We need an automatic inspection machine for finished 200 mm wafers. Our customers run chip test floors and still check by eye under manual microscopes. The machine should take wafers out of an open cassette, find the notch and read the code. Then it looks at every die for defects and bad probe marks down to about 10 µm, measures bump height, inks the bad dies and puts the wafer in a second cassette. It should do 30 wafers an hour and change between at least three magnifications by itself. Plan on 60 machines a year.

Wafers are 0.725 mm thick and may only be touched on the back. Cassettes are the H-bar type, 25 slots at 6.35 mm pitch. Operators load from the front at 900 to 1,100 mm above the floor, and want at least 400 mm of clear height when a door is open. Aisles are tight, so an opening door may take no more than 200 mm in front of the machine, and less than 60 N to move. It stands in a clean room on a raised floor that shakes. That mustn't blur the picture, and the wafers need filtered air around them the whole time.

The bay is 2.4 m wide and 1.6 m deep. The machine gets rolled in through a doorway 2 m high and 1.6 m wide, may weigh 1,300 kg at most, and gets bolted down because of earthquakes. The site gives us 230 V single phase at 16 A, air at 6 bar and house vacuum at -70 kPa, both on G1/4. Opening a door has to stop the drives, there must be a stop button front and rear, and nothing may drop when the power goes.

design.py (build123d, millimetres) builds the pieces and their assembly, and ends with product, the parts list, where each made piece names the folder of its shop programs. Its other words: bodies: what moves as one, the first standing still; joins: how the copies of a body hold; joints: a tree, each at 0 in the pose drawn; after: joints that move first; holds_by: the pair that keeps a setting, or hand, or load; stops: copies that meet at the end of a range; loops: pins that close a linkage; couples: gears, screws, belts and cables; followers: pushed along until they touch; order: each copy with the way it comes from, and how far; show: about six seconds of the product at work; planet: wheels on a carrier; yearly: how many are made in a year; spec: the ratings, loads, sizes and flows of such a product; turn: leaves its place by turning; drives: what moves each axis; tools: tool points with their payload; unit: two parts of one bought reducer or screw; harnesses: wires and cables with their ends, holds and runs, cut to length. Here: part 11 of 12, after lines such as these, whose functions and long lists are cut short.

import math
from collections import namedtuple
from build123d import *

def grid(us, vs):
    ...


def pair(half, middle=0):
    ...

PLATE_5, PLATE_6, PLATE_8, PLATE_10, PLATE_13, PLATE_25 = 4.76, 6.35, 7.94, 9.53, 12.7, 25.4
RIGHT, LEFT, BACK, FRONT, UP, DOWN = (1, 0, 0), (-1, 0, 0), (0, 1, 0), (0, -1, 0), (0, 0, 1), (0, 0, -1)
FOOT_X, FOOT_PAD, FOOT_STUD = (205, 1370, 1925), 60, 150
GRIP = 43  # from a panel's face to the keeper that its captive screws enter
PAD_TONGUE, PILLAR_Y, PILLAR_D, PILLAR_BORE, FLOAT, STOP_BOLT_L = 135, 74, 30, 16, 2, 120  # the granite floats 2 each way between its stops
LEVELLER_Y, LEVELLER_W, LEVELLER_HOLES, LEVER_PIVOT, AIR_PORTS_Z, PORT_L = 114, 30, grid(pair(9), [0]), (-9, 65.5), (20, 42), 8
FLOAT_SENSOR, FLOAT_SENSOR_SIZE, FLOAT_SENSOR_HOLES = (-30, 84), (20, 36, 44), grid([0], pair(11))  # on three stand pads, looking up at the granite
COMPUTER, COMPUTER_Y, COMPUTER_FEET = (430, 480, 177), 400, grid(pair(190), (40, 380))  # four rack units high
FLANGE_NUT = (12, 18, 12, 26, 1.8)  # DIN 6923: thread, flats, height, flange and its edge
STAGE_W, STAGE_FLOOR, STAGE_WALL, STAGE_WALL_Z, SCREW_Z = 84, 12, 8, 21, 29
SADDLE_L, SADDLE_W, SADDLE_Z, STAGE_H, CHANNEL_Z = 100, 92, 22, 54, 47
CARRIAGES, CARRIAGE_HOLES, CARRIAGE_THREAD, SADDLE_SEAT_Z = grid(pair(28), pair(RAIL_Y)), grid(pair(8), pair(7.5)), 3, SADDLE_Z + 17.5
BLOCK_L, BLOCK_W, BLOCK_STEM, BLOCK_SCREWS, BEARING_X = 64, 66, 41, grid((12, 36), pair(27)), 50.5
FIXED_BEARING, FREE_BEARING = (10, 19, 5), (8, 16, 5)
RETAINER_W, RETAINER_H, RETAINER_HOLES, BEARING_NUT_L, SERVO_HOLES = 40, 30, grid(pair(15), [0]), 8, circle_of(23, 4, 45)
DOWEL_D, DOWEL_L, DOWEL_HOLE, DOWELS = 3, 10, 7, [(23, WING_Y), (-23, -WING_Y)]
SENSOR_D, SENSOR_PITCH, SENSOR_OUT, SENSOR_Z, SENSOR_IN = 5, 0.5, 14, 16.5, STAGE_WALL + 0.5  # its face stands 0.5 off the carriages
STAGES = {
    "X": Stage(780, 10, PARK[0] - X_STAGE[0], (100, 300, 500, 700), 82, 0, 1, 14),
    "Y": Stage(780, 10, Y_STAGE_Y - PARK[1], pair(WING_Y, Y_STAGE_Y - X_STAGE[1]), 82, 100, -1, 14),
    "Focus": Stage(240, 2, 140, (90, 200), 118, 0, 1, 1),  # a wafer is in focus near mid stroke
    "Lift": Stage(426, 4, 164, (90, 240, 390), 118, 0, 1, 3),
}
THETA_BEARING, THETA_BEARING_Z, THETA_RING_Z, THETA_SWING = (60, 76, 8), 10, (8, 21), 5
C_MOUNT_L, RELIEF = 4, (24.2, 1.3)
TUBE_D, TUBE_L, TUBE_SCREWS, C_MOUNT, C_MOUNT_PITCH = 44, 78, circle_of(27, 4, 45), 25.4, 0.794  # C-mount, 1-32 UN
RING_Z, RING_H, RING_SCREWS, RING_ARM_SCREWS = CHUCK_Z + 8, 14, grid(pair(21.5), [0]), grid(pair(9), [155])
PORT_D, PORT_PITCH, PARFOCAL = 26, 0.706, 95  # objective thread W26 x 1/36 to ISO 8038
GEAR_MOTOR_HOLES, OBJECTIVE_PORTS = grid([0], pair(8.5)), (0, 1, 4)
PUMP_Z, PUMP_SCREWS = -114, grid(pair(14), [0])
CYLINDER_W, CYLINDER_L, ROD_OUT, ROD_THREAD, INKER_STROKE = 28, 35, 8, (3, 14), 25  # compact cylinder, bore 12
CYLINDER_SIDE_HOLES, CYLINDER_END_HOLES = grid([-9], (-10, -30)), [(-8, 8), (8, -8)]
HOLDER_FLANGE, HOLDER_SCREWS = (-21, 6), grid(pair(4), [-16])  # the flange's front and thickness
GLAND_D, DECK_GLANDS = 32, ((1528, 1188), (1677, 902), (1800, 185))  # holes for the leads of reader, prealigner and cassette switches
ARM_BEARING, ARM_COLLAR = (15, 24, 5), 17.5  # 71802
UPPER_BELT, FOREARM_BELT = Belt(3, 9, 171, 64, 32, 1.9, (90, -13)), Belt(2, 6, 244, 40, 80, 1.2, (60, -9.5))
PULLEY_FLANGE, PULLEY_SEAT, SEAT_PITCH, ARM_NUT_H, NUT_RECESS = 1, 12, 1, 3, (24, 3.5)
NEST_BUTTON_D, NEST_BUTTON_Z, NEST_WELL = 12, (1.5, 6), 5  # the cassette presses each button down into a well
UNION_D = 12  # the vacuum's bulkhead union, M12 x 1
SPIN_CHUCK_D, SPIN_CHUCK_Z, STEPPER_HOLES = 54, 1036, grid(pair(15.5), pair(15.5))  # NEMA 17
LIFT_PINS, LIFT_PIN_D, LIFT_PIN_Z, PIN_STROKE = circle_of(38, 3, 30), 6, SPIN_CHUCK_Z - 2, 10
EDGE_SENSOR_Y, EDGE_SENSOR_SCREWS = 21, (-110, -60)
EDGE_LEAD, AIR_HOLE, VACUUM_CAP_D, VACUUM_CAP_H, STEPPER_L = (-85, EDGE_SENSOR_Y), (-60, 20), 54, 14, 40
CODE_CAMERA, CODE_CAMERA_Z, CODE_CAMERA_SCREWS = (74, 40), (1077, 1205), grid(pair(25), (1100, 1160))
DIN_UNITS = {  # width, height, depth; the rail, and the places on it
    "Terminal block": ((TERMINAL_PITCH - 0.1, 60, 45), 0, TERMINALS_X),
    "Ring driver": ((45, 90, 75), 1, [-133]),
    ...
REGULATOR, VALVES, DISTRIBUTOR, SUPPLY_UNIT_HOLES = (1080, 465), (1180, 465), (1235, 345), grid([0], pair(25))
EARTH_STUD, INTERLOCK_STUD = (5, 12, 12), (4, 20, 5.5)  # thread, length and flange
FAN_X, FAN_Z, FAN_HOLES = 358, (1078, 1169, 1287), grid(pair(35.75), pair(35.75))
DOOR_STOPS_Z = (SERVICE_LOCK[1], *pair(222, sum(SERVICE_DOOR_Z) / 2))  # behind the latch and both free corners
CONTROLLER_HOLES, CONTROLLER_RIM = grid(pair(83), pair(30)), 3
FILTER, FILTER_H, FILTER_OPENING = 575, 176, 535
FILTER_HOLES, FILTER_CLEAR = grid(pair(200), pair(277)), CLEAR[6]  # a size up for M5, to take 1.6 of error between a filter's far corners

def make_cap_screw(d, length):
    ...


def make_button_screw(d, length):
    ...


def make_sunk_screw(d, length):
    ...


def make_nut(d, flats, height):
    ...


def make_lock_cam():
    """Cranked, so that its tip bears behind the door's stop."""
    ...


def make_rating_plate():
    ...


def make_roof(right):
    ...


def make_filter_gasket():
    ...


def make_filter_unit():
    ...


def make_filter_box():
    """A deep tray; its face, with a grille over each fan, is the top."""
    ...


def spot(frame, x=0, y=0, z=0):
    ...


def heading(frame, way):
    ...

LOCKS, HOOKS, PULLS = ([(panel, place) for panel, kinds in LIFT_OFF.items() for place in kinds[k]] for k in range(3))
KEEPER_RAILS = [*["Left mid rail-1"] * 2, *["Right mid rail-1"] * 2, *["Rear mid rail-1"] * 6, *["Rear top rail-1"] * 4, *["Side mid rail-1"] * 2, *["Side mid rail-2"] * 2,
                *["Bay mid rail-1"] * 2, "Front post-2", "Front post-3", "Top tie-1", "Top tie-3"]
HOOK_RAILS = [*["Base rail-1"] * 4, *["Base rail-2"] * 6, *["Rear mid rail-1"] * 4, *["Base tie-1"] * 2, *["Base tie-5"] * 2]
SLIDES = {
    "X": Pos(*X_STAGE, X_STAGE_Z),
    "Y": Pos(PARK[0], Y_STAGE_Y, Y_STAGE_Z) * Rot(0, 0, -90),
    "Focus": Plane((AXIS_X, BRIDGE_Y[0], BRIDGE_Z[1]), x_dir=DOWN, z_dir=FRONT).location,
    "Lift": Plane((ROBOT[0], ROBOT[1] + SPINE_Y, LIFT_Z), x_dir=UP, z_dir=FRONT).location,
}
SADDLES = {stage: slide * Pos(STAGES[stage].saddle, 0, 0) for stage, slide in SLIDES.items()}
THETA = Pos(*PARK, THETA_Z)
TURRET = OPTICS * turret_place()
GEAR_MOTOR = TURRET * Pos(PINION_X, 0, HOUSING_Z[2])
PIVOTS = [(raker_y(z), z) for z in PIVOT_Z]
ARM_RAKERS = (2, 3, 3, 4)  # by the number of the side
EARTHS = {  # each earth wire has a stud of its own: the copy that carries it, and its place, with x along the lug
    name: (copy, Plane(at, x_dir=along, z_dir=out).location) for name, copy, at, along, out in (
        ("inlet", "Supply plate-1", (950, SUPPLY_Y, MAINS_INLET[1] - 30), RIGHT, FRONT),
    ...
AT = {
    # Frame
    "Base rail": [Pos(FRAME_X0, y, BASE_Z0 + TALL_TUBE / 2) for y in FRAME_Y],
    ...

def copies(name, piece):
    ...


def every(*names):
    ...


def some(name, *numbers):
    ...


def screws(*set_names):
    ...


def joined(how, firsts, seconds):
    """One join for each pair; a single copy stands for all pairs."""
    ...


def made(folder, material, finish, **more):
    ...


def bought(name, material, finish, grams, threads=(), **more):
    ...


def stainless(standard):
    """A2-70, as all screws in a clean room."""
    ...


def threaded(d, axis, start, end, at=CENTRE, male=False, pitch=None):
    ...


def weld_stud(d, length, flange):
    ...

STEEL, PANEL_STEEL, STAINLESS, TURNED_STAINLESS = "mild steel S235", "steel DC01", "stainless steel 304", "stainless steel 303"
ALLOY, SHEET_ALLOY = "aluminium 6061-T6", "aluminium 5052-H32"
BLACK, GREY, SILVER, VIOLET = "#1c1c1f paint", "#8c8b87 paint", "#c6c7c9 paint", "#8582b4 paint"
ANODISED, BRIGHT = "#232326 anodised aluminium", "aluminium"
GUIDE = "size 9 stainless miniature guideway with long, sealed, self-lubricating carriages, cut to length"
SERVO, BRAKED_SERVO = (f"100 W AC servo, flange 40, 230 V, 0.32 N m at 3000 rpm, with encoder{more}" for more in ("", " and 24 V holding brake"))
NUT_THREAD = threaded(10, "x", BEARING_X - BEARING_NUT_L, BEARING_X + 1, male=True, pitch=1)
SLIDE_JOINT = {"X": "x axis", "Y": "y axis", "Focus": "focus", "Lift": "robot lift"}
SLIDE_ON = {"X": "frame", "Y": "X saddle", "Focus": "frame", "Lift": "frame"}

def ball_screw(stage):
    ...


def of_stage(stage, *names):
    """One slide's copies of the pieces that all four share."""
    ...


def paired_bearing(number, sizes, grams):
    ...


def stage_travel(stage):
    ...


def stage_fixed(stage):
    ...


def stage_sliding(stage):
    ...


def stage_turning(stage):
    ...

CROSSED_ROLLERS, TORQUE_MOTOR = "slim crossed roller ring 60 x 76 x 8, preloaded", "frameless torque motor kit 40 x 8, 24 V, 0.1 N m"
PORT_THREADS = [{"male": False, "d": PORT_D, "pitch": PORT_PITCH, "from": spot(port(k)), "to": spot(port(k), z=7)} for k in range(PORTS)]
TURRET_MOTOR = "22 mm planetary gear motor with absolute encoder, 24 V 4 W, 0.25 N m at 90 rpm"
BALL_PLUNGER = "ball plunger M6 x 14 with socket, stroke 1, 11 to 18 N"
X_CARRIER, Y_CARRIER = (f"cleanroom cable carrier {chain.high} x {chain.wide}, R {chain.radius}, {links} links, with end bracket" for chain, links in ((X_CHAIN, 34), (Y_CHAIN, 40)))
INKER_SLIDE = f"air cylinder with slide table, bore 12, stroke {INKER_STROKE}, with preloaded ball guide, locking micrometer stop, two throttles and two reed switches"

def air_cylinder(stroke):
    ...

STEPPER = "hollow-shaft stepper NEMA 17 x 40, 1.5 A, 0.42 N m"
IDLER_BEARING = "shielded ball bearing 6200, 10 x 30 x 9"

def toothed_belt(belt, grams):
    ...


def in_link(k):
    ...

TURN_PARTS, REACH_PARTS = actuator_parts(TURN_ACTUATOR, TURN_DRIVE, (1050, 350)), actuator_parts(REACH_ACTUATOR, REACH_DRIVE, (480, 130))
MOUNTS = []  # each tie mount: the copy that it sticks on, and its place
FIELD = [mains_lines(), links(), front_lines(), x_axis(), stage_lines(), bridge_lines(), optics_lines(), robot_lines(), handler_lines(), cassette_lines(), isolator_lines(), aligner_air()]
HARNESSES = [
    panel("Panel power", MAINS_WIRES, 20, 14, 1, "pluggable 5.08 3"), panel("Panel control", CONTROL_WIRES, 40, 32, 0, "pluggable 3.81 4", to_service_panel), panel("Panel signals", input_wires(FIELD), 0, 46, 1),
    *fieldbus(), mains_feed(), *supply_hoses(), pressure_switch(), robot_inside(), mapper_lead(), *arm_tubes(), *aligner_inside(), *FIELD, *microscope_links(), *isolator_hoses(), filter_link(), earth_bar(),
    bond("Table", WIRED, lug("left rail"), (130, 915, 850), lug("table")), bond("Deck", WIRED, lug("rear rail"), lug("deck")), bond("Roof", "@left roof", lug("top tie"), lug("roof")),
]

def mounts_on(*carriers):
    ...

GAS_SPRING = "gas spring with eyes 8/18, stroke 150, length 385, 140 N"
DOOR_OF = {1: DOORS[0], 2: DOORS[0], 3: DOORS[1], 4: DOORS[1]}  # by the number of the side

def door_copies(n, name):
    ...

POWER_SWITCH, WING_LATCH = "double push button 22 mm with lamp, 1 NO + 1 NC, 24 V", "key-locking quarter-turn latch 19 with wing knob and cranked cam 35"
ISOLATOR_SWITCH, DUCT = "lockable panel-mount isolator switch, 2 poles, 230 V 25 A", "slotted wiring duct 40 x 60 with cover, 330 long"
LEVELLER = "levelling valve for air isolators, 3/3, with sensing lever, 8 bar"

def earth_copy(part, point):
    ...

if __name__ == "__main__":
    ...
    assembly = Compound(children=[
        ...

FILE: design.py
        *copies("Lock cam", make_lock_cam()),  # Lock cam
        *copies("Lock nut", make_nut(19, 22, 3)),  # Lock nut
        *copies("Rating plate", make_rating_plate()),  # Rating plate
        *copies("Left roof", make_roof(right=False)),  # Left roof
        *copies("Right roof", make_roof(right=True)),  # Right roof
        *copies("Filter gasket", make_filter_gasket()),  # Filter gasket
        *copies("Filter unit", make_filter_unit()),  # Filter unit
        *copies("Filter box", make_filter_box()),  # Filter box
        *copies("Button screw M3x6", make_button_screw(3, 6)),  # Button screw M3x6
        *copies("Button screw M3x8", make_button_screw(3, 8)),  # Button screw M3x8
        *copies("Button screw M3x10", make_button_screw(3, 10)),  # Button screw M3x10
        *copies("Button screw M4x8", make_button_screw(4, 8)),  # Button screw M4x8
        *copies("Button screw M4x12", make_button_screw(4, 12)),  # Button screw M4x12
        *copies("Button screw M5x8", make_button_screw(5, 8)),  # Button screw M5x8
        *copies("Button screw M5x12", make_button_screw(5, 12)),  # Button screw M5x12
        *copies("Button screw M5x30", make_button_screw(5, 30)),  # Button screw M5x30
        *copies("Cap screw M2x10", make_cap_screw(2, 10)),  # Cap screw M2x10
        *copies("Cap screw M3x10", make_cap_screw(3, 10)),  # Cap screw M3x10
        *copies("Cap screw M3x12", make_cap_screw(3, 12)),  # Cap screw M3x12
        *copies("Cap screw M3x16", make_cap_screw(3, 16)),  # Cap screw M3x16
        *copies("Cap screw M3x20", make_cap_screw(3, 20)),  # Cap screw M3x20
        *copies("Cap screw M3x30", make_cap_screw(3, 30)),  # Cap screw M3x30
        *copies("Cap screw M3x35", make_cap_screw(3, 35)),  # Cap screw M3x35
        *copies("Cap screw M3x40", make_cap_screw(3, 40)),  # Cap screw M3x40
        *copies("Cap screw M4x12", make_cap_screw(4, 12)),  # Cap screw M4x12
        *copies("Cap screw M4x16", make_cap_screw(4, 16)),  # Cap screw M4x16
        *copies("Cap screw M4x20", make_cap_screw(4, 20)),  # Cap screw M4x20
        *copies("Cap screw M4x30", make_cap_screw(4, 30)),  # Cap screw M4x30
        *copies("Cap screw M4x35", make_cap_screw(4, 35)),  # Cap screw M4x35
        *copies("Cap screw M5x20", make_cap_screw(5, 20)),  # Cap screw M5x20
        *copies("Cap screw M6x16", make_cap_screw(6, 16)),  # Cap screw M6x16
        *copies("Cap screw M6x20", make_cap_screw(6, 20)),  # Cap screw M6x20
        *copies("Cap screw M6x25", make_cap_screw(6, 25)),  # Cap screw M6x25
        *copies("Cap screw M6x35", make_cap_screw(6, 35)),  # Cap screw M6x35
        *copies("Cap screw M8x16", make_cap_screw(8, 16)),  # Cap screw M8x16
        *copies("Cap screw M8x20", make_cap_screw(8, 20)),  # Cap screw M8x20
        *copies("Cap screw M8x40", make_cap_screw(8, 40)),  # Cap screw M8x40
        *copies("Sunk screw M3x10", make_sunk_screw(3, 10)),  # Sunk screw M3x10
        *copies("Sunk screw M4x12", make_sunk_screw(4, 12)),  # Sunk screw M4x12
    ])

product = {
    "name": "Optical wafer inspection system",
    "yearly": 60,
    "pieces": {
        "Base rail": made("base_rail", STEEL, BLACK),
        "Base tie": made("base_tie", STEEL, BLACK),
        "Front post": made("front_post", STEEL, BLACK),
        "Rear post": made("rear_post", STEEL, BLACK),
        "Side post": made("side_post", STEEL, BLACK),
        "Stand": made("stand", STEEL, BLACK),
        "Stand pad": made("stand_pad", STEEL, BLACK),
        "Stop pillar": made("stop_pillar", STEEL, BLACK),
        "Shelf post": made("shelf_post", STEEL, BLACK),
        "Shelf rail": made("shelf_rail", STEEL, BLACK),
        "Left mid rail": made("left_mid_rail", STEEL, BLACK),
        "Bay mid rail": made("bay_mid_rail", STEEL, BLACK),
        "Right mid rail": made("right_mid_rail", STEEL, BLACK),
        "Rear mid rail": made("rear_mid_rail", STEEL, BLACK),
        "Side mid rail": made("side_mid_rail", STEEL, BLACK),
        "Upper post": made("upper_post", STEEL, BLACK),
        "Wide post": made("wide_post", STEEL, BLACK),
        "Deck beam": made("deck_beam", STEEL, BLACK),
        "Front waist rail": made("front_waist_rail", STEEL, BLACK),
        "Side waist rail": made("side_waist_rail", STEEL, BLACK),
        "Partition leg": made("partition_leg", STEEL, BLACK),
        "Hood sill": made("hood_sill", STEEL, BLACK),
        "Partition sill": made("partition_sill", STEEL, BLACK),
        "Raker": made("raker", STEEL, BLACK),
        "Raker bush": made("raker_bush", STEEL, BLACK),
        "Rear top rail": made("rear_top_rail", STEEL, BLACK),
        "Top tie": made("top_tie", STEEL, BLACK),
        "Seam tie": made("seam_tie", STEEL, BLACK),
        "Front top rail": made("front_top_rail", STEEL, BLACK),
        "Foot pad": made("foot_pad", STEEL, BLACK, threads=threaded(16, "z", -PLATE_13, 0)),
        "Anchor pad": made("anchor_pad", STEEL, BLACK),
        "Lamp rail": made("lamp_rail", STEEL, BLACK),
        "Castor pad": made("castor_pad", STEEL, BLACK),
        "Keeper": made("keeper", STEEL, BLACK),
        "Hook": made("hook", STEEL, BLACK),
        "Levelling foot": bought("levelling foot M16 x 150, base 80, 800 kg", "zinc steel", "zinc steel", 330, threaded(16, "z", 35, 35 + FOOT_STUD, male=True)),
        "Foot nut": {"bought": "ISO4032 M16"},
        "Castor": bought("heavy-duty castor with nylon wheel 125, plate 100 x 85, 350 kg", "zinc steel", "dark grey plastic", 1300),
        "Anchor bracket": made("anchor_bracket", STEEL, GREY),
        "Shelf": made("shelf", PANEL_STEEL, BLACK),
        "Bay wall": made("bay_wall", PANEL_STEEL, GREY),
        "Bay guide": made("bay_guide", ALLOY, ANODISED),
        "Heat shield": made("heat_shield", SHEET_ALLOY, BRIGHT),
        "Computer": bought("industrial computer 4U with frame grabbers and motion card, 230 V 400 W", "steel", "black paint", 18000, threaded(5, "z", 0, 14, COMPUTER_FEET)),
        "Isolator": bought("pneumatic vibration isolator 96 x 87, 270 kg at 6 bar", "aluminium", "black paint", 1100),
        "Granite": made("granite", "granite", "#3a3b3e plastic"),
        "Granite insert": made("granite_insert", TURNED_STAINLESS, "stainless steel"),
        "Large insert": made("large_insert", TURNED_STAINLESS, "stainless steel"),
        "Stop bolt": bought("hexagon flange bolt M12 x 120 with locking patch", "zinc steel", "zinc steel", 130, threaded(12, "z", -STOP_BOLT_L, 30 - STOP_BOLT_L, male=True)),
        "Levelling valve": bought(LEVELLER, "aluminium", ANODISED, 140, threaded(4, "z", 0, 10, LEVELLER_HOLES)),
        "Valve lever": bought(LEVELLER, STAINLESS, "stainless steel", 27),
        "Float sensor": bought("laser distance sensor, class 1, range 35 to 65, with window output, PNP 24 V 1 W", "aluminium", ANODISED, 50, threaded(4, "z", 0, 10, FLOAT_SENSOR_HOLES)),
        "Table": made("table", ALLOY, ANODISED),
        "Table spacer": made("table_spacer", TURNED_STAINLESS, "stainless steel"),
        "Table jack": {"bought": "ISO4026 M12x35"},
        "Flange nut": bought("flange nut M12, smooth, class 8, zinc plated, DIN 6923", "steel, class 8", "zinc steel", 22, threaded(FLANGE_NUT[0], "z", 0, FLANGE_NUT[2])),
        "Bridge": made("bridge", "cast iron GJL-300", BLACK),
        "Flash lamp": bought("xenon strobe for a light guide, 230 V 150 W, 60 Hz, with fan and trigger input", "steel", "black paint", 3600),
        "X base": made("x_base", "cast iron GJL-300", "nickel"),  # iron grows nearly as the granite does
        "X cover": made("stage_cover", ALLOY, ANODISED),
        "X rail": bought(GUIDE, "stainless steel 440C", "stainless steel", 268),
        "X screw": bought(ball_screw("X"), "steel", "steel", 658, NUT_THREAD),
        "X nut": bought(ball_screw("X"), "steel", "steel", 115),
        "X motor": bought(SERVO, "aluminium", "black paint", 460),
        "X motor shaft": bought(SERVO, "steel", "steel", 18),
        "Y base": made("y_base", ALLOY, ANODISED),
        "Y cover": made("stage_cover", ALLOY, ANODISED),
        "Y rail": bought(GUIDE, "stainless steel 440C", "stainless steel", 268),
        "Y screw": bought(ball_screw("Y"), "steel", "steel", 658, NUT_THREAD),
        "Y nut": bought(ball_screw("Y"), "steel", "steel", 115),
        "Y motor": bought(SERVO, "aluminium", "black paint", 460),
        "Y motor shaft": bought(SERVO, "steel", "steel", 18),
        "Focus base": made("focus_base", ALLOY, ANODISED),
        "Focus cover": made("focus_cover", ALLOY, ANODISED),
        "Focus rail": bought(GUIDE, "stainless steel 440C", "stainless steel", 57),
        "Focus screw": bought(ball_screw("Focus"), "steel", "steel", 165, NUT_THREAD),
        "Focus nut": bought(ball_screw("Focus"), "steel", "steel", 115),
        "Focus motor": bought(BRAKED_SERVO, "aluminium", "black paint", 680),
        "Focus motor shaft": bought(BRAKED_SERVO, "steel", "steel", 18),
        "Lift base": made("lift_base", ALLOY, ANODISED),
        "Lift cover": made("lift_cover", ALLOY, ANODISED),
        "Lift rail": bought(GUIDE, "stainless steel 440C", "stainless steel", 133),
        "Lift screw": bought(ball_screw("Lift"), "steel", "steel", 343, NUT_THREAD),
        "Lift nut": bought(ball_screw("Lift"), "steel", "steel", 115),
        "Lift motor": bought(BRAKED_SERVO, "aluminium", "black paint", 680),
        "Lift motor shaft": bought(BRAKED_SERVO, "steel", "steel", 18),
        "Rail carriage": bought(GUIDE, "stainless steel 440C", "stainless steel", 26, threaded(3, "z", SADDLE_Z - STAGE_FLOOR, SADDLE_Z - STAGE_FLOOR - CARRIAGE_THREAD, CARRIAGE_HOLES)),
        "Saddle": made("saddle", ALLOY, ANODISED),
        "Motor block": made("motor_block", ALLOY, ANODISED),
        "End plate": made("end_plate", ALLOY, ANODISED),
        "Fixed bearing outer": paired_bearing(71800, FIXED_BEARING, 3),
        "Fixed bearing inner": paired_bearing(71800, FIXED_BEARING, 2),
        "Free bearing outer": {"bought": "BEARING 688"},
        "Free bearing inner": {"bought": "BEARING 688"},
        "Bearing retainer": made("bearing_retainer", STAINLESS, "stainless steel"),
        "Bearing nut": bought("bearing lock nut M10 x 1, 13 across flats, 8 long", "steel", "blackened steel", 4, threaded(10, "z", 0, BEARING_NUT_L, pitch=1)),
        "Coupling": bought("metal bellows clamp coupling 25 x 32, bores 8 and 8, 2 N m", "aluminium", "aluminium", 30),
        "Long buffer": bought("rubber buffer 10 x 20, PU 90 Shore A, stud M4", "rubber PU", "black rubber", 3, threaded(4, "z", -6, 0, male=True)),
        "Short buffer": bought("rubber buffer 10 x 12, stud M4", "rubber PU", "black rubber", 2, threaded(4, "z", -6, 0, male=True)),
        "Stop post": bought("steel spacer bolt M4 x 100, 8 across flats", "steel", "zinc steel", 43, threaded(4, "z", -8, 0, male=True) + threaded(4, "z", STAGES["Y"].stop_post, STAGES["Y"].stop_post - 10)),
        "Circlip": bought("shaft circlip DIN 471 8 x 0.8", "spring steel", "blackened steel", 0.2, flexible=True),
        "Dowel": {"bought": "ISO2338 3x10"},
        "Limit sensor": bought("inductive sensor M5 x 0.5 with lock nut, flush, 1.5 mm, PNP 24 V", STAINLESS, "stainless steel", 4, threaded(SENSOR_D, "z", -SENSOR_IN, 0, male=True, pitch=SENSOR_PITCH)),
        "Scale": bought("self-adhesive gold tape scale, pitch 0.02, 6 wide, cut to length", "steel", "brass", 7),
        "Read head": bought("optical encoder read head, 0.5 micron, RS-422, 5 V 0.6 W", "aluminium", "black paint", 22),
        "Riser": made("riser", "granite", "#3a3b3e plastic"),
        "Riser insert": made("riser_insert", TURNED_STAINLESS, "stainless steel"),
        "X chain tray": made("x_chain_tray", PANEL_STEEL, BLACK),
        "Y chain tray": made("y_chain_tray", SHEET_ALLOY, ANODISED),
        "Chain post": made("chain_post", ALLOY, ANODISED),
        "X chain": bought(X_CARRIER, "PA6", "black plastic", 260),
        "Y chain": bought(Y_CARRIER, "PA6", "black plastic", 140),
        "X chain bracket": bought(X_CARRIER, "PA6", "black plastic", 5),
        "Y chain bracket": bought(Y_CARRIER, "PA6", "black plastic", 4),
        "Theta base": made("theta_base", ALLOY, ANODISED),
        "Theta bearing inner": bought(CROSSED_ROLLERS, "steel", "steel", 30),
        "Theta bearing outer": bought(CROSSED_ROLLERS, "steel", "steel", 64),
        "Theta stator": bought(TORQUE_MOTOR, "steel", "copper", 40),
        "Theta rotor": bought(TORQUE_MOTOR, "steel", "steel", 13),
        "Theta clamp": made("theta_clamp", STAINLESS, "stainless steel"),
        "Theta ring": made("theta_ring", ALLOY, ANODISED),
        "Theta stop pin": {"bought": "ISO2338 3x10"},
        "Theta scale": bought("self-adhesive gold arc scale, pitch 0.02, 6 x 24", "steel", "brass", 0.3),
        "Theta head": bought("miniature optical encoder read head, 0.1 micron, RS-422, 5 V 0.4 W", "aluminium", "black paint", 9),
        "Hub seal": bought("O-ring 32 x 1.5, FKM", "rubber FKM", "black rubber", 0.3),
        "Barb elbow": bought("miniature barb elbow M5 with gasket, for 4 mm tube", "brass", "nickel", 3, threaded(5, "z", 0, 3.5, male=True)),
        "Chuck elbow": bought("miniature barb elbow M5 with gasket, for 2.5 mm tube", "brass", "nickel", 3, threaded(5, "z", 0, 3.5, male=True)),
        "Theta hub": made("theta_hub", ALLOY, ANODISED),
        "Chuck": made("chuck", ALLOY, BRIGHT),
        "Target bracket": made("target_bracket", ALLOY, BRIGHT),
        "Target": bought("calibration target 55 x 40 x 2.3, chrome on glass", "glass", "chrome", 13),
        "Optics plate": made("optics_plate", ALLOY, ANODISED),
        "Illuminator": made("illuminator", ALLOY, ANODISED),
        "Collector lens": bought("plano-convex lens 18, f 50, coated 400-700 nm", "glass", "clear", 2),
        "Field stop": made("field_stop", STAINLESS, "blackened steel"),
        "Fold mirror": bought("right-angle prism mirror 15, protected aluminium", "glass", "chrome", 4),
        "Beam splitter": bought("beam splitter cube 20, 50:50, 400-700 nm", "glass", "clear", 20),
        "Splitter holder": made("splitter_holder", ALLOY, ANODISED),
        "Field lens": bought("plano-convex lens 18, f 70, coated 400-700 nm", "glass", "clear", 2),
        "Light trap": bought("absorbing black glass 16, polished at 45 degrees, coated 400-700 nm", "glass", "black plastic", 5),
        "Long set screw": {"bought": "ISO4026 M4x8"},
        "Tube lens": bought("achromatic doublet 30, f 90, coated 400-700 nm", "glass", "clear", 14),
        "Camera tube": made("camera_tube", ALLOY, ANODISED, threads=threaded(C_MOUNT, "z", TUBE_L + RELIEF[1], TUBE_L + C_MOUNT_L, male=True, pitch=C_MOUNT_PITCH)),
        "Camera clamp": made("camera_clamp", ALLOY, ANODISED),
        "Camera": bought("area camera, 4 megapixels, C-mount, with link box, 12 V 8 W", "aluminium", "#d8cdb4 paint", 450, threaded(C_MOUNT, "z", 0, 6, pitch=C_MOUNT_PITCH)),
        "Lamp tube": made("lamp_tube", ALLOY, ANODISED),
        "Lamp cheek": made("lamp_cheek", ALLOY, ANODISED),
        "Lamp bar": made("lamp_bar", ALLOY, ANODISED),
        "Guide ferrule": bought("glass fibre light guide, bundle 6, 1700 long: its ferrule 10", "aluminium", ANODISED, 14),
        "Flash monitor": bought("amplified photodiode module, 400-700 nm, 12 V 0.3 W", "aluminium", ANODISED, 70),
        "Turret driver": bought("position controller module for a 22 mm DC gear motor with encoder, 24 V 1 A", "PBT-GF30", "dark grey plastic", 14),
        "Pen clamp": made("pen_clamp", ALLOY, ANODISED),
        "Height pen": bought("chromatic confocal pen 27 x 145, working distance 29", "aluminium", ANODISED, 190),
        "Ring arm": made("ring_arm", SHEET_ALLOY, ANODISED),
        "Ring light": bought("dark-field LED ring 50 x 35 for strobing, 24 V 3 W", "aluminium", ANODISED, 40, threaded(3, "z", RING_H, RING_H - 6, RING_SCREWS)),
        "Turret housing": made("turret_housing", ALLOY, BRIGHT),
        "Turret": made("turret", "brass C360", "chrome", threads=PORT_THREADS),
        "Index plate": made("index_plate", "stainless steel 440C", "stainless steel"),
        "Gear tray": made("gear_tray", ALLOY, BRIGHT),
        "Turret cap": made("turret_cap", TURNED_STAINLESS, "stainless steel"),
        "Turret bearing outer": paired_bearing(71800, FIXED_BEARING, 3),
        "Turret bearing inner": paired_bearing(71800, FIXED_BEARING, 2),
        "Objective": bought("long working distance objective M26 x 0.706, parfocal 95, barrel 32.2, grip ring 34 (2x, 5x, 10x)", "brass", "black paint", 230, threaded(PORT_D, "z", 0, 5, male=True, pitch=PORT_PITCH)),
        "Turret motor": bought(TURRET_MOTOR, "steel", "black paint", 110, threaded(2, "z", 0, 5, GEAR_MOTOR_HOLES)),
        "Turret motor shaft": bought(TURRET_MOTOR, "steel", "steel", 3),
        "Pinion": made("pinion", TURNED_STAINLESS, "stainless steel"),
        "Set screw": {"bought": "ISO4026 M3x4"},
        "Detent": bought(BALL_PLUNGER, STAINLESS, "stainless steel", 2, threaded(6, "z", -0.7, 13.3, male=True)),
        "Detent ball": bought(BALL_PLUNGER, "stainless steel 440C", "chrome", 0.2),
        "Inker arm": made("inker_arm", ALLOY, ANODISED),
        "Inker plate": made("inker_plate", ALLOY, ANODISED),
        "Pump hanger": made("pump_hanger", ALLOY, ANODISED),
        "Ink pump": bought("ink dosing valve 60 x 52, 24 V 3 W, 6 bar", "aluminium", "black paint", 220, threaded(4, "y", 0, -8, PUMP_SCREWS)),
        "Inker cylinder": bought(INKER_SLIDE, "aluminium", "aluminium", 130),
        "Inker rod": bought(INKER_SLIDE, "aluminium", ANODISED, 110, threaded(3, "z", ROD_OUT, 0, HOLDER_SCREWS)),
        "Cartridge holder": made("cartridge_holder", ALLOY, ANODISED),
        "Ink cartridge": bought("die ink cartridge 8 x 85 with needle", "PP", "#b0483c plastic", 5),
        "Deck": made("deck", ALLOY, ANODISED),
        "Cable bush": bought("ribbed push-in cable bush for a 32 hole", "rubber", "black rubber", 2),
        "Robot flange": made("robot_flange", ALLOY, BRIGHT),
        "Robot spine": made("robot_spine", ALLOY, BRIGHT),
        "Robot can": made("robot_can", SHEET_ALLOY, BRIGHT),
        "Robot floor": made("robot_floor", ALLOY, BRIGHT),
        "Robot socket": bought("heavy-duty bulkhead housing, size 10 B, with 42 crimp pins and earth, 250 V 10 A", "aluminium", "grey paint", 160),
        "Tie rod": made("tie_rod", ALLOY, BRIGHT),
        "Tie stud": {"bought": "ISO4026 M5x16"},
        "Lift carriage": made("lift_carriage", ALLOY, BRIGHT),
        "Lift shelf": made("lift_shelf", ALLOY, BRIGHT),
        "Loom bracket": made("loom_bracket", SHEET_ALLOY, BRIGHT),
        "Turn drive": TURN_PARTS[0],
        "Turn drive output": TURN_PARTS[1],
        "Mast foot": made("mast_foot", ALLOY, BRIGHT),
        "Mast": made("mast", ALLOY, BRIGHT),
        "Mast cap": made("mast_cap", ALLOY, BRIGHT),
        "Reach drive": REACH_PARTS[0],
        "Reach drive output": REACH_PARTS[1],
        "Upper link": made("upper_link", ALLOY, BRIGHT),
        "Upper link lid": made("upper_link_lid", SHEET_ALLOY, BRIGHT),
        "Upper belt": toothed_belt(UPPER_BELT, 12),
        "Elbow shaft": made("elbow_shaft", TURNED_STAINLESS, "stainless steel"),
        "Forearm dowel": {"bought": "ISO2338 3x10"},
        "Idler bush": made("idler_bush", TURNED_STAINLESS, "stainless steel"),
        "Idler inner": bought(IDLER_BEARING, "bearing steel 100Cr6", "steel", 10),
        "Idler outer": bought(IDLER_BEARING, "bearing steel 100Cr6", "steel", 22),
        "Corner block": made("corner_block", ALLOY, BRIGHT),
        "Swivel": made("swivel", "phosphor bronze", "bronze"),
        "Swivel seal": {"bought": "ORING 3.5x1"},
        "Elbow neck": made("elbow_neck", ALLOY, BRIGHT),
        "Elbow pulley": made("elbow_pulley", ALLOY, BRIGHT),
        "Forearm": made("forearm", ALLOY, BRIGHT),
        "Forearm lid": made("forearm_lid", SHEET_ALLOY, BRIGHT),
        "Forearm belt": toothed_belt(FOREARM_BELT, 6),
        "Wrist shaft": made("wrist_shaft", TURNED_STAINLESS, "stainless steel"),
        "Wrist pulley": made("wrist_pulley", ALLOY, BRIGHT),
        "Arm bearing outer": paired_bearing(71802, ARM_BEARING, 4),
        "Arm bearing inner": paired_bearing(71802, ARM_BEARING, 3),
        "Pulley key": bought("parallel key DIN 6885 A 3 x 3 x 6", "steel C45", "steel", 0.4),
        "Pulley nut": bought("thin lock nut M12 x 1, 15 across flats", STAINLESS, "stainless steel", 2, threaded(PULLEY_SEAT, "z", 0, ARM_NUT_H, pitch=SEAT_PITCH)),
        "Blade": made("blade", STAINLESS, "stainless steel"),
        "Blade block": made("blade_block", ALLOY, BRIGHT),
        "Blade cover": made("blade_cover", STAINLESS, "stainless steel"),
        "Blade seal": {"bought": "ORING 4x1"},
        "Mapper": bought("laser wafer mapping sensor, class 1, 24 V 2 W", "aluminium", ANODISED, 150),
        "Cassette plate": made("cassette_plate", ALLOY, BRIGHT),
        "Nest post": made("nest_post", ALLOY, BRIGHT),
        "Nest washer": stainless("ISO7089 M6"),
        "Nest switch": bought("plunger touch switch M8, button 12, stroke 6, 0.5 N, 24 V", STAINLESS, "blackened steel", 12, threaded(8, "z", -25, -NEST_WELL, male=True)),
        "Aligner base": made("aligner_base", ALLOY, ANODISED),
        "Aligner end": made("aligner_end", ALLOY, BRIGHT),
        "Aligner front": made("aligner_front", STAINLESS, "stainless steel"),
        "Aligner back": made("aligner_back", STAINLESS, "stainless steel"),
        "Aligner top": made("aligner_top", ALLOY, BRIGHT),
        "Aligner socket": bought("D-sub panel socket, 15 poles", "steel", "brass", 9),
        "Tube fitting": bought("push-in bulkhead union M12 x 1 for 4 mm vacuum tube", "brass", "brass", 16, threaded(UNION_D, "y", 0, 12, male=True, pitch=1)),
        "Fitting nut": bought("lock nut M12 x 1, 14 across flats", "brass", "brass", 2, threaded(UNION_D, "z", 0, 4, pitch=1)),
        "Spin motor": bought(STEPPER, "steel", "black paint", 250, threaded(3, "z", 0, -4.5, STEPPER_HOLES) + threaded(3, "z", -STEPPER_L, 7 - STEPPER_L, STEPPER_HOLES[::3])),
        "Spin motor shaft": bought(STEPPER, "steel", "steel", 18),
        "Spin chuck": made("spin_chuck", ALLOY, ANODISED),
        "Vacuum cap": made("vacuum_cap", ALLOY, BRIGHT),
        "Shaft seal": {"bought": "ORING 8x1.5"},
        "Pin cylinder": bought(air_cylinder(PIN_STROKE), "aluminium", "aluminium", 72, threaded(4, "z", -CYLINDER_L - PIN_STROKE, 9 - CYLINDER_L - PIN_STROKE, CYLINDER_END_HOLES)),
        "Pin rod": bought(air_cylinder(PIN_STROKE), "steel", "chrome", 9, threaded(4, "z", *ROD_THREAD, male=True)),
        "Rod nut": {"bought": "ISO4032 M4"},
        "Spider": made("spider", ALLOY, BRIGHT),
        "Lift pin": made("lift_pin", "PEEK", "#6b5a44 plastic"),
        "Edge sensor": bought("fork line sensor with LED bar, 60 mm field, 24 V 2 W", "aluminium", "aluminium", 80, threaded(4, "z", 0, 7, grid(EDGE_SENSOR_SCREWS, [0]))),
        "Reader post": made("reader_post", ALLOY, "#8d7480 anodised aluminium"),
        "Reader plate": made("reader_plate", ALLOY, ANODISED),
        "Code camera": bought("wafer code reader with lighting, 74 x 40 x 128, 24 V 8 W", "aluminium", ANODISED, 480, threaded(4, "y", 0, -8, CODE_CAMERA_SCREWS)),
        "Spot arm": made("spot_arm", ALLOY, ANODISED),
        "Spot sensor": bought("optical thickness probe 27 x 93 with fibre lead", "aluminium", "#d8cdb4 paint", 120),
        "Gear plate": made("gear_plate", PANEL_STEEL, "zinc steel"),
        "Cabinet floor": made("cabinet_floor", PANEL_STEEL, "zinc steel"),

        "Cabinet lid": made("cabinet_lid", PANEL_STEEL, "zinc steel"),
        "DIN rail": bought("top-hat rail 35 x 7.5, 330 long", "zinc steel", "zinc steel", 120),
        "Wire duct": bought(DUCT, "PVC", "grey plastic", 70),
        "Duct cover": bought(DUCT, "PVC", "grey plastic", 30),
        "Cord grip": bought("strain relief bar 342 x 14 with 23 slit grommets, each to suit its line", "PA6", "black plastic", 110),
        "Servo drive": bought("servo amplifier for 100 W, 230 V, with safe torque off and brake output", "aluminium", "dark grey plastic", 800),
        "Multi-axis drive": bought("five-axis servo and stepper drive, 48 V, 5 x 3 A", "aluminium", "dark grey plastic", 1300),
        "Terminal block": bought("rail-mount terminal block 2.5 mm2, six through poles and earth with twin push-in points, bridgeable, 400 V 20 A", "PA6", "grey plastic", 26),
        "Main switch": bought(ISOLATOR_SWITCH, "PA6", "yellow plastic", 180),
        "Main switch handle": bought(ISOLATOR_SWITCH, "PA6", "red plastic", 10),
        "Main breaker": bought("two-pole breaker C16 with 30 mA residual current trip, 230 V", "PA6", "white plastic", 220),
        "Branch breaker": bought("one-pole branch breaker C6, 230 V", "PA6", "white plastic", 105),
        "Line filter": bought("rail-mount mains filter, 230 V 16 A", "steel", "zinc steel", 350),
        "Contactor": bought("safety contactor 12 A with mirror contact, coil 24 V", "PA6", "grey plastic", 340),
        "Safety relay": bought("two-channel safety relay for stop buttons and door switches, 24 V", "PA6", "yellow plastic", 190),
        "Control supply": bought("rail-mount supply 230 V to 24 V 10 A, with eight electronically fused outputs of 1 to 4 A", "aluminium", "aluminium", 900),
        "Drive supply": bought("rail-mount supply 230 V to 48 V 5 A", "aluminium", "aluminium", 900),
        "Controller": bought("fieldbus controller, 32 inputs and 16 outputs, 24 V 10 W", "PA6", "grey plastic", 520),
        "Ring driver": bought("LED strobe controller with trigger input, pulses of 20 A from 1 microsecond, 24 V 5 W", "PA6", "grey plastic", 200),
        "Confocal unit": bought("two-channel chromatic confocal controller with white light source, spectrometers, fibre sockets and Ethernet, 24 V 10 W", "aluminium", "grey paint", 600),
        "Supply plate": made("supply_plate", PANEL_STEEL, BLACK),
        "Mains inlet": bought("flanged appliance inlet C20 with insulating boot, 250 V 16 A", "PA6", "black plastic", 20),
        "Bulkhead": bought("bulkhead union G1/4 female to 6 mm tube, M20 x 1", "brass", "chrome", 70, threaded(20, "y", -18, 0, male=True, pitch=1) + threaded(13.16, "y", 14, 2, pitch=1.337)),
        "Bulkhead nut": bought("bulkhead lock nut M20 x 1", "brass", "chrome", 8, threaded(20, "z", 0, 5, pitch=1)),
        "Regulator": bought("air filter regulator with gauge and 24 V pressure switch, 0.3 micron, 0.5 to 8 bar", "aluminium", "grey paint", 300, threaded(4, "y", 0, -9, SUPPLY_UNIT_HOLES)),
        "Valve island": bought("valve island, two 5/2 air valves and three 3/2 vacuum valves with switches, four M8 inputs, 24 V 5 W", "aluminium", "aluminium", 620, threaded(4, "y", 0, -9, SUPPLY_UNIT_HOLES)),
        "Air distributor": bought("air distributor block, one inlet and four outlets for 6 mm tube, 10 bar", "aluminium", "aluminium", 80, threaded(4, "y", 0, -7, SUPPLY_UNIT_HOLES)),
        "Trigger board": made("trigger_board", "FR4", "green plastic"),
        "Board standoff": {"bought": "STANDOFF M3x10"},
        "Earth stud": weld_stud(*EARTH_STUD),
        "Earth nut": bought("all-metal self-locking nut M5, steel 8, zinc plated", STEEL, "zinc steel", 1.3, threaded(5, "z", 0, 4.7)),
        "Rear trough": made("rear_trough", PANEL_STEEL, BLACK),
        "Handler trough": made("handler_trough", PANEL_STEEL, BLACK),
        "Left trough": made("left_trough", PANEL_STEEL, BLACK),
        "Trough grommet": bought("open grommet for a 50 hole in 1.5 sheet", "rubber", "black rubber", 3),
        "Frame duct": bought("self-adhesive slotted wiring duct 25 x 40, 480 long", "PVC", "grey plastic", 75),
        "Tie mount": bought("self-adhesive cable tie mount 19 x 19, acrylic foam tape", "PA6", "black plastic", 0.8),
        "Hood skin": made("hood_skin", SHEET_ALLOY, SILVER),
        "Hood rib": made("hood_rib", SHEET_ALLOY, SILVER),
        "Scanner door skin": made("scanner_door_skin", SHEET_ALLOY, BLACK),
        "Handler door skin": made("handler_door_skin", SHEET_ALLOY, BLACK),
        "Cheek": made("cheek", SHEET_ALLOY, BLACK),
        "Hood cheek": made("cheek", SHEET_ALLOY, SILVER),
        "Scanner pane": made("scanner_pane", "acrylic", "#14161f clear tinted plastic"),
        "Handler pane": made("handler_pane", "acrylic", "#14161f clear tinted plastic"),
        "Handle": made("handle", STAINLESS, "stainless steel"),
        "Door boss": made("door_boss", ALLOY, BLACK),
        "Long boss": made("long_boss", STEEL, BLACK),
        "Short boss": made("short_boss", STEEL, BLACK),
        "Strut lug": made("strut_lug", STEEL, BLACK),
        "Long strut post": made("long_strut_post", STEEL, BLACK),
        "Short strut post": made("short_strut_post", STEEL, BLACK),
        "Door arm": made("door_arm", ALLOY, ANODISED),
        "Short pivot pin": bought("hexagon head shoulder bolt 8 x 8.5, M6 with locking patch", STAINLESS, "stainless steel", 11, threaded(6, "z", -9, 0, male=True)),
        "Long pivot pin": bought("hexagon head shoulder bolt 8 x 24.5, M6 with locking patch", STAINLESS, "stainless steel", 17, threaded(6, "z", -9, 0, male=True)),
        "Pin spacer": made("pin_spacer", "acetal (POM)", "black plastic"),
        "Gas spring tube": bought(GAS_SPRING, STEEL, "black paint", 133),
        "Gas spring rod": bought(GAS_SPRING, "steel C45", "chrome", 80),
        "Arm buffer": bought("rubber buffer 10 x 12, stud M4", "rubber PU", "black rubber", 2, threaded(4, "z", -6, 0, male=True)),
        "Door rest": {"bought": "FOOT 10x3"},
        "Door seal": bought("self-adhesive soft polyurethane foam tape 8 x 12", "foam", "black rubber", 8),
        "Door switch": bought("coded magnet safety switch 36 x 26 x 13, two break contacts, 24 V", "PBT-GF30", "red plastic", 25),
        "Door magnet": bought("coded magnet 36 x 26 x 13 for a door interlock", "PBT-GF30", "red plastic", 22),
        "Magnet pad": made("magnet_pad", SHEET_ALLOY, BLACK),
        "Interlock stud": weld_stud(*INTERLOCK_STUD),
        "Interlock nut": {"bought": "ISO4032 M4"},
        "Left front skirt": made("left_front_skirt", PANEL_STEEL, GREY),
        "Right front skirt": made("right_front_skirt", PANEL_STEEL, GREY),
        "Rear skirt": made("rear_skirt", PANEL_STEEL, GREY),
        "Cable skirt": made("cable_skirt", PANEL_STEEL, GREY),
        "Rear panel": made("rear_panel", PANEL_STEEL, SILVER),
        "Stiffener": made("stiffener", PANEL_STEEL, SILVER),
        "Column head": made("column_head", PANEL_STEEL, VIOLET),
        "Column cover": made("column_cover", PANEL_STEEL, VIOLET),
        "Left end skirt": made("left_end_skirt", PANEL_STEEL, GREY),
        "Right end skirt": made("right_end_skirt", PANEL_STEEL, GREY),
        "Left side band": made("left_side_band", PANEL_STEEL, VIOLET),
        "Right side band": made("right_side_band", PANEL_STEEL, VIOLET),
        "Band web": made("band_web", PANEL_STEEL, VIOLET),
        "Left end cover": made("left_end_cover", PANEL_STEEL, SILVER),
        "Right end cover": made("right_end_cover", PANEL_STEEL, SILVER),
        "Left front band": made("left_front_band", PANEL_STEEL, VIOLET),
        "Band strip": made("band_strip", STEEL, VIOLET),
        "Right front band": made("right_front_band", PANEL_STEEL, VIOLET),
        "Flush pull": bought("snap-in flush pull 132 x 50", "ABS", "black plastic", 38),
        "Panel fastener": bought("snap-in floating captive panel screw M5, cup 22, grip 43", "zinc steel", "black paint", 55, threaded(5, "y", GRIP, GRIP + 8, male=True)),
        "Inker controller": bought("pneumatic die inker controller, panel mount, 24 V 10 W", "aluminium", "black paint", 900, threaded(3, "y", 0, -5, CONTROLLER_HOLES)),
        "Flap": made("flap", "acrylic", "clear"),
        "Flap hinge": bought("piano hinge 32 x 0.8, 216 long", "steel", "brass", 32),
        "Flap hinge leaf": bought("piano hinge 32 x 0.8, 216 long", "steel", "brass", 27),
        "Button guard": made("button_guard", "acrylic", "clear"),
        "Power button": bought(POWER_SWITCH, "PA6", "white plastic", 45, threaded(22, "y", 0, 14, male=True, pitch=1.5)),
        "On key": bought(POWER_SWITCH, "PA6", "green plastic", 2),
        "Off key": bought(POWER_SWITCH, "PA6", "red plastic", 2),
        "Stop guard": made("stop_guard", "acrylic", "clear"),
        "Stop button": bought("mushroom emergency stop 40 for a 22 hole, two break contacts, 24 V", "PA6", "red plastic", 56, threaded(22, "y", 0, 14, male=True, pitch=1.5)),
        "Button nut": bought("fixing ring M22 x 1.5", "PA6", "grey plastic", 2, threaded(22, "z", 0, 6, pitch=1.5)),
        "Service panel": made("service_panel", PANEL_STEEL, SILVER),
        "Panel spacer": made("panel_spacer", ALLOY, BRIGHT),
        "Door stop": made("door_stop", PANEL_STEEL, SILVER),
        "Service door": made("service_door", PANEL_STEEL, SILVER),
        "Service hinge": bought("piano hinge 32 x 0.8, 480 long", "steel", "stainless steel", 72),
        "Service hinge leaf": bought("piano hinge 32 x 0.8, 480 long", "steel", "stainless steel", 60),
        "Hinge strip": made("hinge_strip", STEEL, SILVER),
        "Fan": bought("axial fan 80 x 80 x 25, 24 V 2.4 W, 64 m3/h", "PBT-GF30", "black plastic", 74, threaded(4, "y", 0, 25, FAN_HOLES)),
        "Fan guard": bought("wire finger guard for fan 80", "steel", "chrome", 16),
        "Lock barrel": bought(WING_LATCH, "zinc", "black paint", 14, threaded(19, "y", 0, 8, male=True, pitch=1)),
        "Lock plug": bought(WING_LATCH, "zinc", "black paint", 30, threaded(5, "y", 8.1, -1)),
        "Lock cam": bought(WING_LATCH, "zinc steel", "zinc steel", 11),
        "Lock nut": bought("panel nut M19 x 1", "zinc steel", "zinc steel", 3, threaded(19, "z", 0, 3, pitch=1)),
        "Rating plate": made("rating_plate", SHEET_ALLOY, BRIGHT),
        "Left roof": made("left_roof", PANEL_STEEL, SILVER),
        "Right roof": made("right_roof", PANEL_STEEL, SILVER),
        "Filter gasket": made("filter_gasket", "foam", "black rubber"),
        "Filter unit": bought("low fan filter unit 575 x 575 x 176, H14, 460 m3/h, 230 V 70 W", "aluminium", "white paint", 12000, threaded(5, "z", 0, 14, FILTER_HOLES) + threaded(5, "z", FILTER_H, FILTER_H - 14, FILTER_HOLES)),
        "Filter box": made("filter_box", PANEL_STEEL, SILVER),
        "Button screw M3x6": stainless("ISO7380 M3x6"),
        "Button screw M3x8": stainless("ISO7380 M3x8"),
        "Button screw M3x10": stainless("ISO7380 M3x10"),
        "Button screw M4x8": stainless("ISO7380 M4x8"),
        "Button screw M4x12": stainless("ISO7380 M4x12"),
        "Button screw M5x8": stainless("ISO7380 M5x8"),
        "Button screw M5x12": stainless("ISO7380 M5x12"),
        "Button screw M5x30": stainless("ISO7380 M5x30"),
        "Cap screw M2x10": stainless("ISO4762 M2x10"),
        "Cap screw M3x10": stainless("ISO4762 M3x10"),
        "Cap screw M3x12": stainless("ISO4762 M3x12"),
        "Cap screw M3x16": stainless("ISO4762 M3x16"),
        "Cap screw M3x20": stainless("ISO4762 M3x20"),
        "Cap screw M3x30": stainless("ISO4762 M3x30"),
        "Cap screw M3x35": stainless("ISO4762 M3x35"),
        "Cap screw M3x40": stainless("ISO4762 M3x40"),
        "Cap screw M4x12": stainless("ISO4762 M4x12"),
        "Cap screw M4x16": stainless("ISO4762 M4x16"),
        "Cap screw M4x20": stainless("ISO4762 M4x20"),
        "Cap screw M4x30": stainless("ISO4762 M4x30"),
        "Cap screw M4x35": stainless("ISO4762 M4x35"),
        "Cap screw M5x20": stainless("ISO4762 M5x20"),
        "Cap screw M6x16": stainless("ISO4762 M6x16"),
        "Cap screw M6x20": stainless("ISO4762 M6x20"),
        "Cap screw M6x25": stainless("ISO4762 M6x25"),
        "Cap screw M6x35": stainless("ISO4762 M6x35"),
        "Cap screw M8x16": stainless("ISO4762 M8x16"),
        "Cap screw M8x20": stainless("ISO4762 M8x20"),
        "Cap screw M8x40": stainless("ISO4762 M8x40"),
        "Sunk screw M3x10": stainless("ISO10642 M3x10"),
        "Sunk screw M4x12": stainless("ISO10642 M4x12"),
    },
    "bodies": {
        "frame": [],
        **{f"{stage} screw": stage_turning(stage) for stage in STAGES},
        "X saddle": stage_sliding("X") + stage_fixed("Y") + every("Stop post", "Y chain tray", "Chain post", "X chain", "Y chain") + screws("Y tray", "X chain", "Y chain")
        + ["Cable bush-4", *mounts_on("Y chain tray-1")],
        "Y saddle": stage_sliding("Y") + every("Theta base", "Theta bearing inner", "Theta clamp", "Theta stator", "Theta head", "Target bracket", "Target", "Y chain bracket")
        + screws("theta", "theta clamp", "theta head", "target", "Y chain head") + mounts_on("Theta base-1"),
        "chuck": every("Chuck", "Theta hub", "Theta ring", "Theta stop pin", "Theta bearing outer", "Theta rotor", "Theta scale", "Hub seal") + ["Chuck elbow-1"] + screws("theta hub", "chuck"),
        "Focus saddle": stage_sliding("Focus")
        + every("Optics plate", "Illuminator", "Camera tube", "Camera", "Lamp tube", "Lamp cheek", "Lamp bar", "Pen clamp", "Height pen", "Turret housing", "Turret bearing inner", "Turret motor")
        + every("Collector lens", "Fold mirror", "Beam splitter", "Splitter holder", "Tube lens", "Detent", "Guide ferrule", "Flash monitor", "Turret driver", "Long set screw", "Camera clamp", "Turret cap", "Gear tray")
        + every("Field stop", "Field lens", "Light trap")
        + screws("optics plate", "illuminator", "camera tube", "lamp cheek 1", "lamp cheek 2", "lamp bar", "pen clamp", "turret housing", "turret motor", "turret")
        + screws("ferrule", "field stop", "bar end 1", "bar end 2", "flash monitor", "turret driver", "gear tray") + mounts_on("Lamp bar-1", "Camera-1"),
        "turret": every("Turret", "Index plate", "Turret bearing outer", "Objective") + screws("index plate"),
        "pinion": every("Pinion", "Turret motor shaft") + ["Set screw-1"],
        "detent ball": every("Detent ball"),
        "inker": every("Inker rod", "Cartridge holder", "Ink cartridge") + screws("cartridge holder", "cartridge"),
        "Lift saddle": stage_sliding("Lift") + every("Lift carriage", "Lift shelf", "Turn drive") + ["Loom bracket-1", *screws("lift carriage", "lift shelf", "turn drive", "loom bracket 1")],
        "mast": every("Turn drive output", "Mast foot", "Mast", "Mast cap", "Reach drive") + ["Loom bracket-2", *screws("turn output", "mast foot", "mast cap", "reach drive", "loom bracket 2")],
        "upper link": every("Reach drive output", "Upper link", "Upper link lid", "Upper belt", "Elbow neck", "Corner block") + some("Arm bearing outer", 1, 2)
        + screws("shoulder", "upper lid", "elbow neck") + in_link(1) + mounts_on("Upper link-1"),
        "forearm": every("Elbow shaft", "Forearm dowel", "Elbow pulley", "Forearm", "Forearm lid", "Forearm belt") + some("Arm bearing inner", 1, 2) + some("Arm bearing outer", 3, 4)
        + screws("forearm", "forearm lid") + ["Pulley key-1", "Pulley nut-1", "Set screw-5"] + in_link(2) + mounts_on("Forearm-1"),
        "blade": every("Wrist shaft", "Wrist pulley", "Blade", "Blade cover", "Blade block", "Blade seal", "Mapper") + ["Pulley key-2", "Pulley nut-2"]
                 + some("Arm bearing inner", 3, 4) + some("Set screw", 2, 3, 4) + screws("mapper", "blade block"),
        **{f"idler {k}": [f"Idler outer-{k}"] for k in (1, 2)},
        "spin chuck": every("Spin chuck", "Spin motor shaft"),
        "lift pins": every("Pin rod", "Spider", "Lift pin") + ["Rod nut-1"] + screws("lift pins"),
        "scanner door": door_copies(1, "Scanner"),
        "handler door": door_copies(2, "Handler"),
        **{f"lower arm {k}": [f"Door arm-{k}"] for k in DOOR_OF},
        **{f"upper arm {k}": [f"Door arm-{k + 4}"] for k in DOOR_OF},
        **{f"spring tube {k}": [f"Gas spring tube-{k}"] for k in DOOR_OF},
        **{f"spring rod {k}": [f"Gas spring rod-{k}"] for k in DOOR_OF},
        "flap": every("Flap", "Flap hinge leaf") + screws("flap"),
        "service door": every("Service door", "Service hinge leaf", "Fan", "Fan guard", "Lock barrel", "Lock nut") + every("Flush pull")[-1:] + screws("service door", "fans")
        + ["Hinge strip-2", "Door magnet-3", *some("Interlock stud", 3, 4), *some("Interlock nut", 3, 4), earth_copy("stud", "door"), earth_copy("nut", "door")]
        + mounts_on("Service door-1"),
        "service latch": every("Lock plug", "Lock cam") + screws("lock cam"),
        "switch handle": every("Main switch handle"),
    },
    "joins": [
        # Frame: MIG fillet welds
        *joined("weld", every("Base tie", "Front post"), "Base rail-1"),
        *joined("weld", every("Base tie", "Rear post"), "Base rail-2"),
        *joined("weld", every("Stand", "Shelf post"), some("Base tie", 2, 2, 4, 4, 3)),
        *joined("weld", every("Side post") * 2, some("Base tie", 1, 5) + every("Side mid rail")),
        *joined("weld", every("Stand pad"), every("Stand")),
        *joined("weld", every("Stop pillar"), every("Stand pad")),
        *joined("weld", some("Shelf rail", 1, 1, 2, 2), ["Front post-2", "Front post-3", "Shelf post-1", "Stand-4"]),
        *joined("weld", every("Left mid rail", "Bay mid rail", "Right mid rail") * 2, some("Front post", 1, 2, 3, 2, 3, 4)),
        *joined("weld", every("Rear post", "Side mid rail", "Upper post", "Wide post"), "Rear mid rail-1"),
        *joined("weld", every("Side mid rail", "Deck beam"), some("Front post", 1, 4, 3, 4)),
        *joined("weld", every("Deck beam", "Side waist rail"), ["Wide post-1", *some("Upper post", 3, 1, 3)]),
        *joined("weld", every("Front post", "Side waist rail", "Hood sill", "Partition sill"), "Front waist rail-1"),
        *joined("weld", ["Deck beam-1", "Partition sill-1"], "Partition leg-1"),
        *joined("weld", every("Raker"), ["Side waist rail-1", *every("Hood sill", "Partition sill"), "Side waist rail-2"]),
        *joined("weld", every("Raker"), ["Top tie-1", "Top tie-2", "Seam tie-1", "Top tie-3"]),
        *joined("weld", every("Raker bush"), some("Raker", 1, 4)),
        *joined("weld", every("Upper post", "Wide post", "Top tie", "Seam tie"), "Rear top rail-1"),
        *joined("weld", every("Top tie", "Seam tie"), "Front top rail-1"),
        *joined("weld", every("Foot pad", "Castor pad"), some("Base rail", 1, 1, 1, 2, 2, 2) * 2),
        *joined("weld", every("Anchor pad"), some("Base rail", 1, 1, 2, 2)),
        *joined("weld", every("Lamp rail") * 2, some("Base tie", 1, 1, 2, 2)),
        *joined("weld", every("Keeper"), KEEPER_RAILS),
        *joined("weld", every("Hook"), HOOK_RAILS),
        # The granite floats on its isolators; its riser and inserts are set in epoxy
        *[["Granite-1", isolator, "rests"] for isolator in every("Isolator")],
        *joined("glue", every("Granite insert", "Large insert", "Riser"), "Granite-1"),
        *joined("glue", every("Riser insert"), "Riser-1"),
        # Ball screw slides
        *[[*of_stage(stage, "Coupling"), f"{stage} {shaft}-1", "clamp"] for stage in STAGES for shaft in ("screw", "motor shaft")],
        *joined("snap", every("Circlip"), [f"{stage} screw-1" for stage in STAGES]),
        *joined("press", every("Dowel"), [saddle for saddle in every("Saddle") for _ in DOWELS]),
        # Chuck and microscope
        ["Theta stop pin-1", "Theta ring-1", "press"],
        *joined("press", every("Turret bearing outer"), "Turret-1"),
        *joined("glue", every("Theta stator", "Theta rotor", "Theta scale", "Target", "Scale"), every("Theta base", "Theta hub", "Theta ring", "Target bracket", "X base", "Y base")),
        *joined("glue", every("Collector lens", "Fold mirror", "Beam splitter", "Tube lens"), every("Lamp tube", "Illuminator", "Splitter holder", "Camera tube")),
        ["Field stop-1", "Lamp tube-1", "glue"],
        *joined("glue", every("Field lens", "Light trap"), "Splitter holder-1"),
        ["Pen clamp-1", "Height pen-1", "clamp"],
        # Robot and prealigner
        *joined("press", every("Arm bearing outer"), every("Elbow neck", "Elbow neck", "Forearm", "Forearm")),
        ["Spin chuck-1", "Spin motor shaft-1", "press"],
        ["Forearm dowel-1", "Elbow shaft-1", "press"],
        *joined("press", every("Idler inner"), every("Idler bush")),
        *joined("glue", every("Corner block", "Blade cover"), every("Upper link", "Blade")),
        *joined("press", every("Cable bush"), ["Deck-1"] * len(DECK_GLANDS) + ["Y chain tray-1"]),
        ["Spot arm-1", "Spot sensor-1", "clamp"],
        *[[copy, f"DIN rail-{rail + 1}", "snap"] for name, (_, rail, _) in DIN_UNITS.items() for copy in every(name)],
        # Hood and doors: TIG welds; the panes lie on foam tape
        *joined("weld", every("Long boss", "Short boss"), some("Raker", *[k for k in ARM_RAKERS for _ in PIVOTS])),
        *joined("weld", every("Strut lug") * 2, some("Raker", *ARM_RAKERS) + every("Long strut post", "Short strut post")),
        *joined("weld", every("Hood rib", "Hood cheek"), "Hood skin-1"),
        *joined("weld", every("Cheek"), ["Scanner door skin-1"] * 2 + ["Handler door skin-1"] * 2),
        *joined("weld", every("Door boss"), some("Cheek", 1, 1, 2, 2, 3, 3, 4, 4)),
        *joined("weld", every("Magnet pad"), some("Cheek", 2, 3)),
        ["Door seal-1", "Front top rail-1", "glue"],
        *joined("glue", every("Scanner pane", "Handler pane"), every("Scanner door skin", "Handler door skin")),
        *joined("glue", every("Door rest"), ["Left front band-1"] * 2 + ["Right front band-1"] * 2),
        # Panels: spot welds
        *joined("weld", every("Stiffener", "Door stop"), some("Rear panel", 1, 1, 2, 2) + ["Service panel-1"] * len(DOOR_STOPS_Z)),
        *joined("weld", every("Band strip", "Hinge strip"), every("Left front band", "Service panel", "Service door")),
        *joined("weld", every("Band web"), every("Left side band", "Right side band")),
        *joined("snap", every("Flush pull"), [panel for panel, _ in PULLS] + ["Service door-1"]),
        *joined("snap", every("Panel fastener"), [panel for panel, _ in LOCKS]),
        ["Rating plate-1", "Service panel-1", "glue"],
        # Wiring: the studs are welded by capacitor discharge, before the coat
        *joined("weld", every("Earth stud", "Interlock stud"), [*[copy for copy, _ in EARTHS.values()], *["Service panel-1"] * 2, *["Service door-1"] * 2]),
        *joined("press", every("Board standoff"), "Supply plate-1"),
        *joined("weld", every("Cabinet floor", "Cabinet lid"), "Gear plate-1"),
        *joined("snap", every("Trough grommet"), ["Rear trough-1"] * 3 + every("Handler trough", "Left trough", "Cabinet floor", "Cabinet floor", "Right roof")),
        *joined("glue", every("Frame duct"), ["Front post-4", "Rear post-4", *some("Base tie", 5, 5)]),
        *joined("glue", every("Tie mount"), [carrier for carrier, _ in MOUNTS]),
    ],
    "joints": [
        # Each slide counts away from its motor
        *[{"name": SLIDE_JOINT[stage], "type": "slide", "on": SLIDE_ON[stage], "moves": f"{stage} saddle", "at": spot(saddle, z=SCREW_Z), "axis": heading(saddle, RIGHT), "range": stage_travel(stage)}
          for stage, saddle in SADDLES.items()],
        *[{"name": f"{stage} screw", "type": "hinge", "on": SLIDE_ON[stage], "moves": f"{stage} screw", "at": spot(slide, BEARING_X, z=SCREW_Z), "axis": heading(slide, RIGHT)} for stage, slide in SLIDES.items()],
        {"name": "theta", "type": "hinge", "on": "Y saddle", "moves": "chuck", "at": spot(THETA, z=THETA_BEARING_Z), "axis": UP, "range": list(pair(THETA_SWING))},
        {"name": "turret", "type": "hinge", "on": "Focus saddle", "moves": "turret", "at": spot(TURRET), "axis": heading(TURRET, UP)},
        {"name": "pinion", "type": "hinge", "on": "Focus saddle", "moves": "pinion", "at": spot(GEAR_MOTOR), "axis": heading(TURRET, UP)},
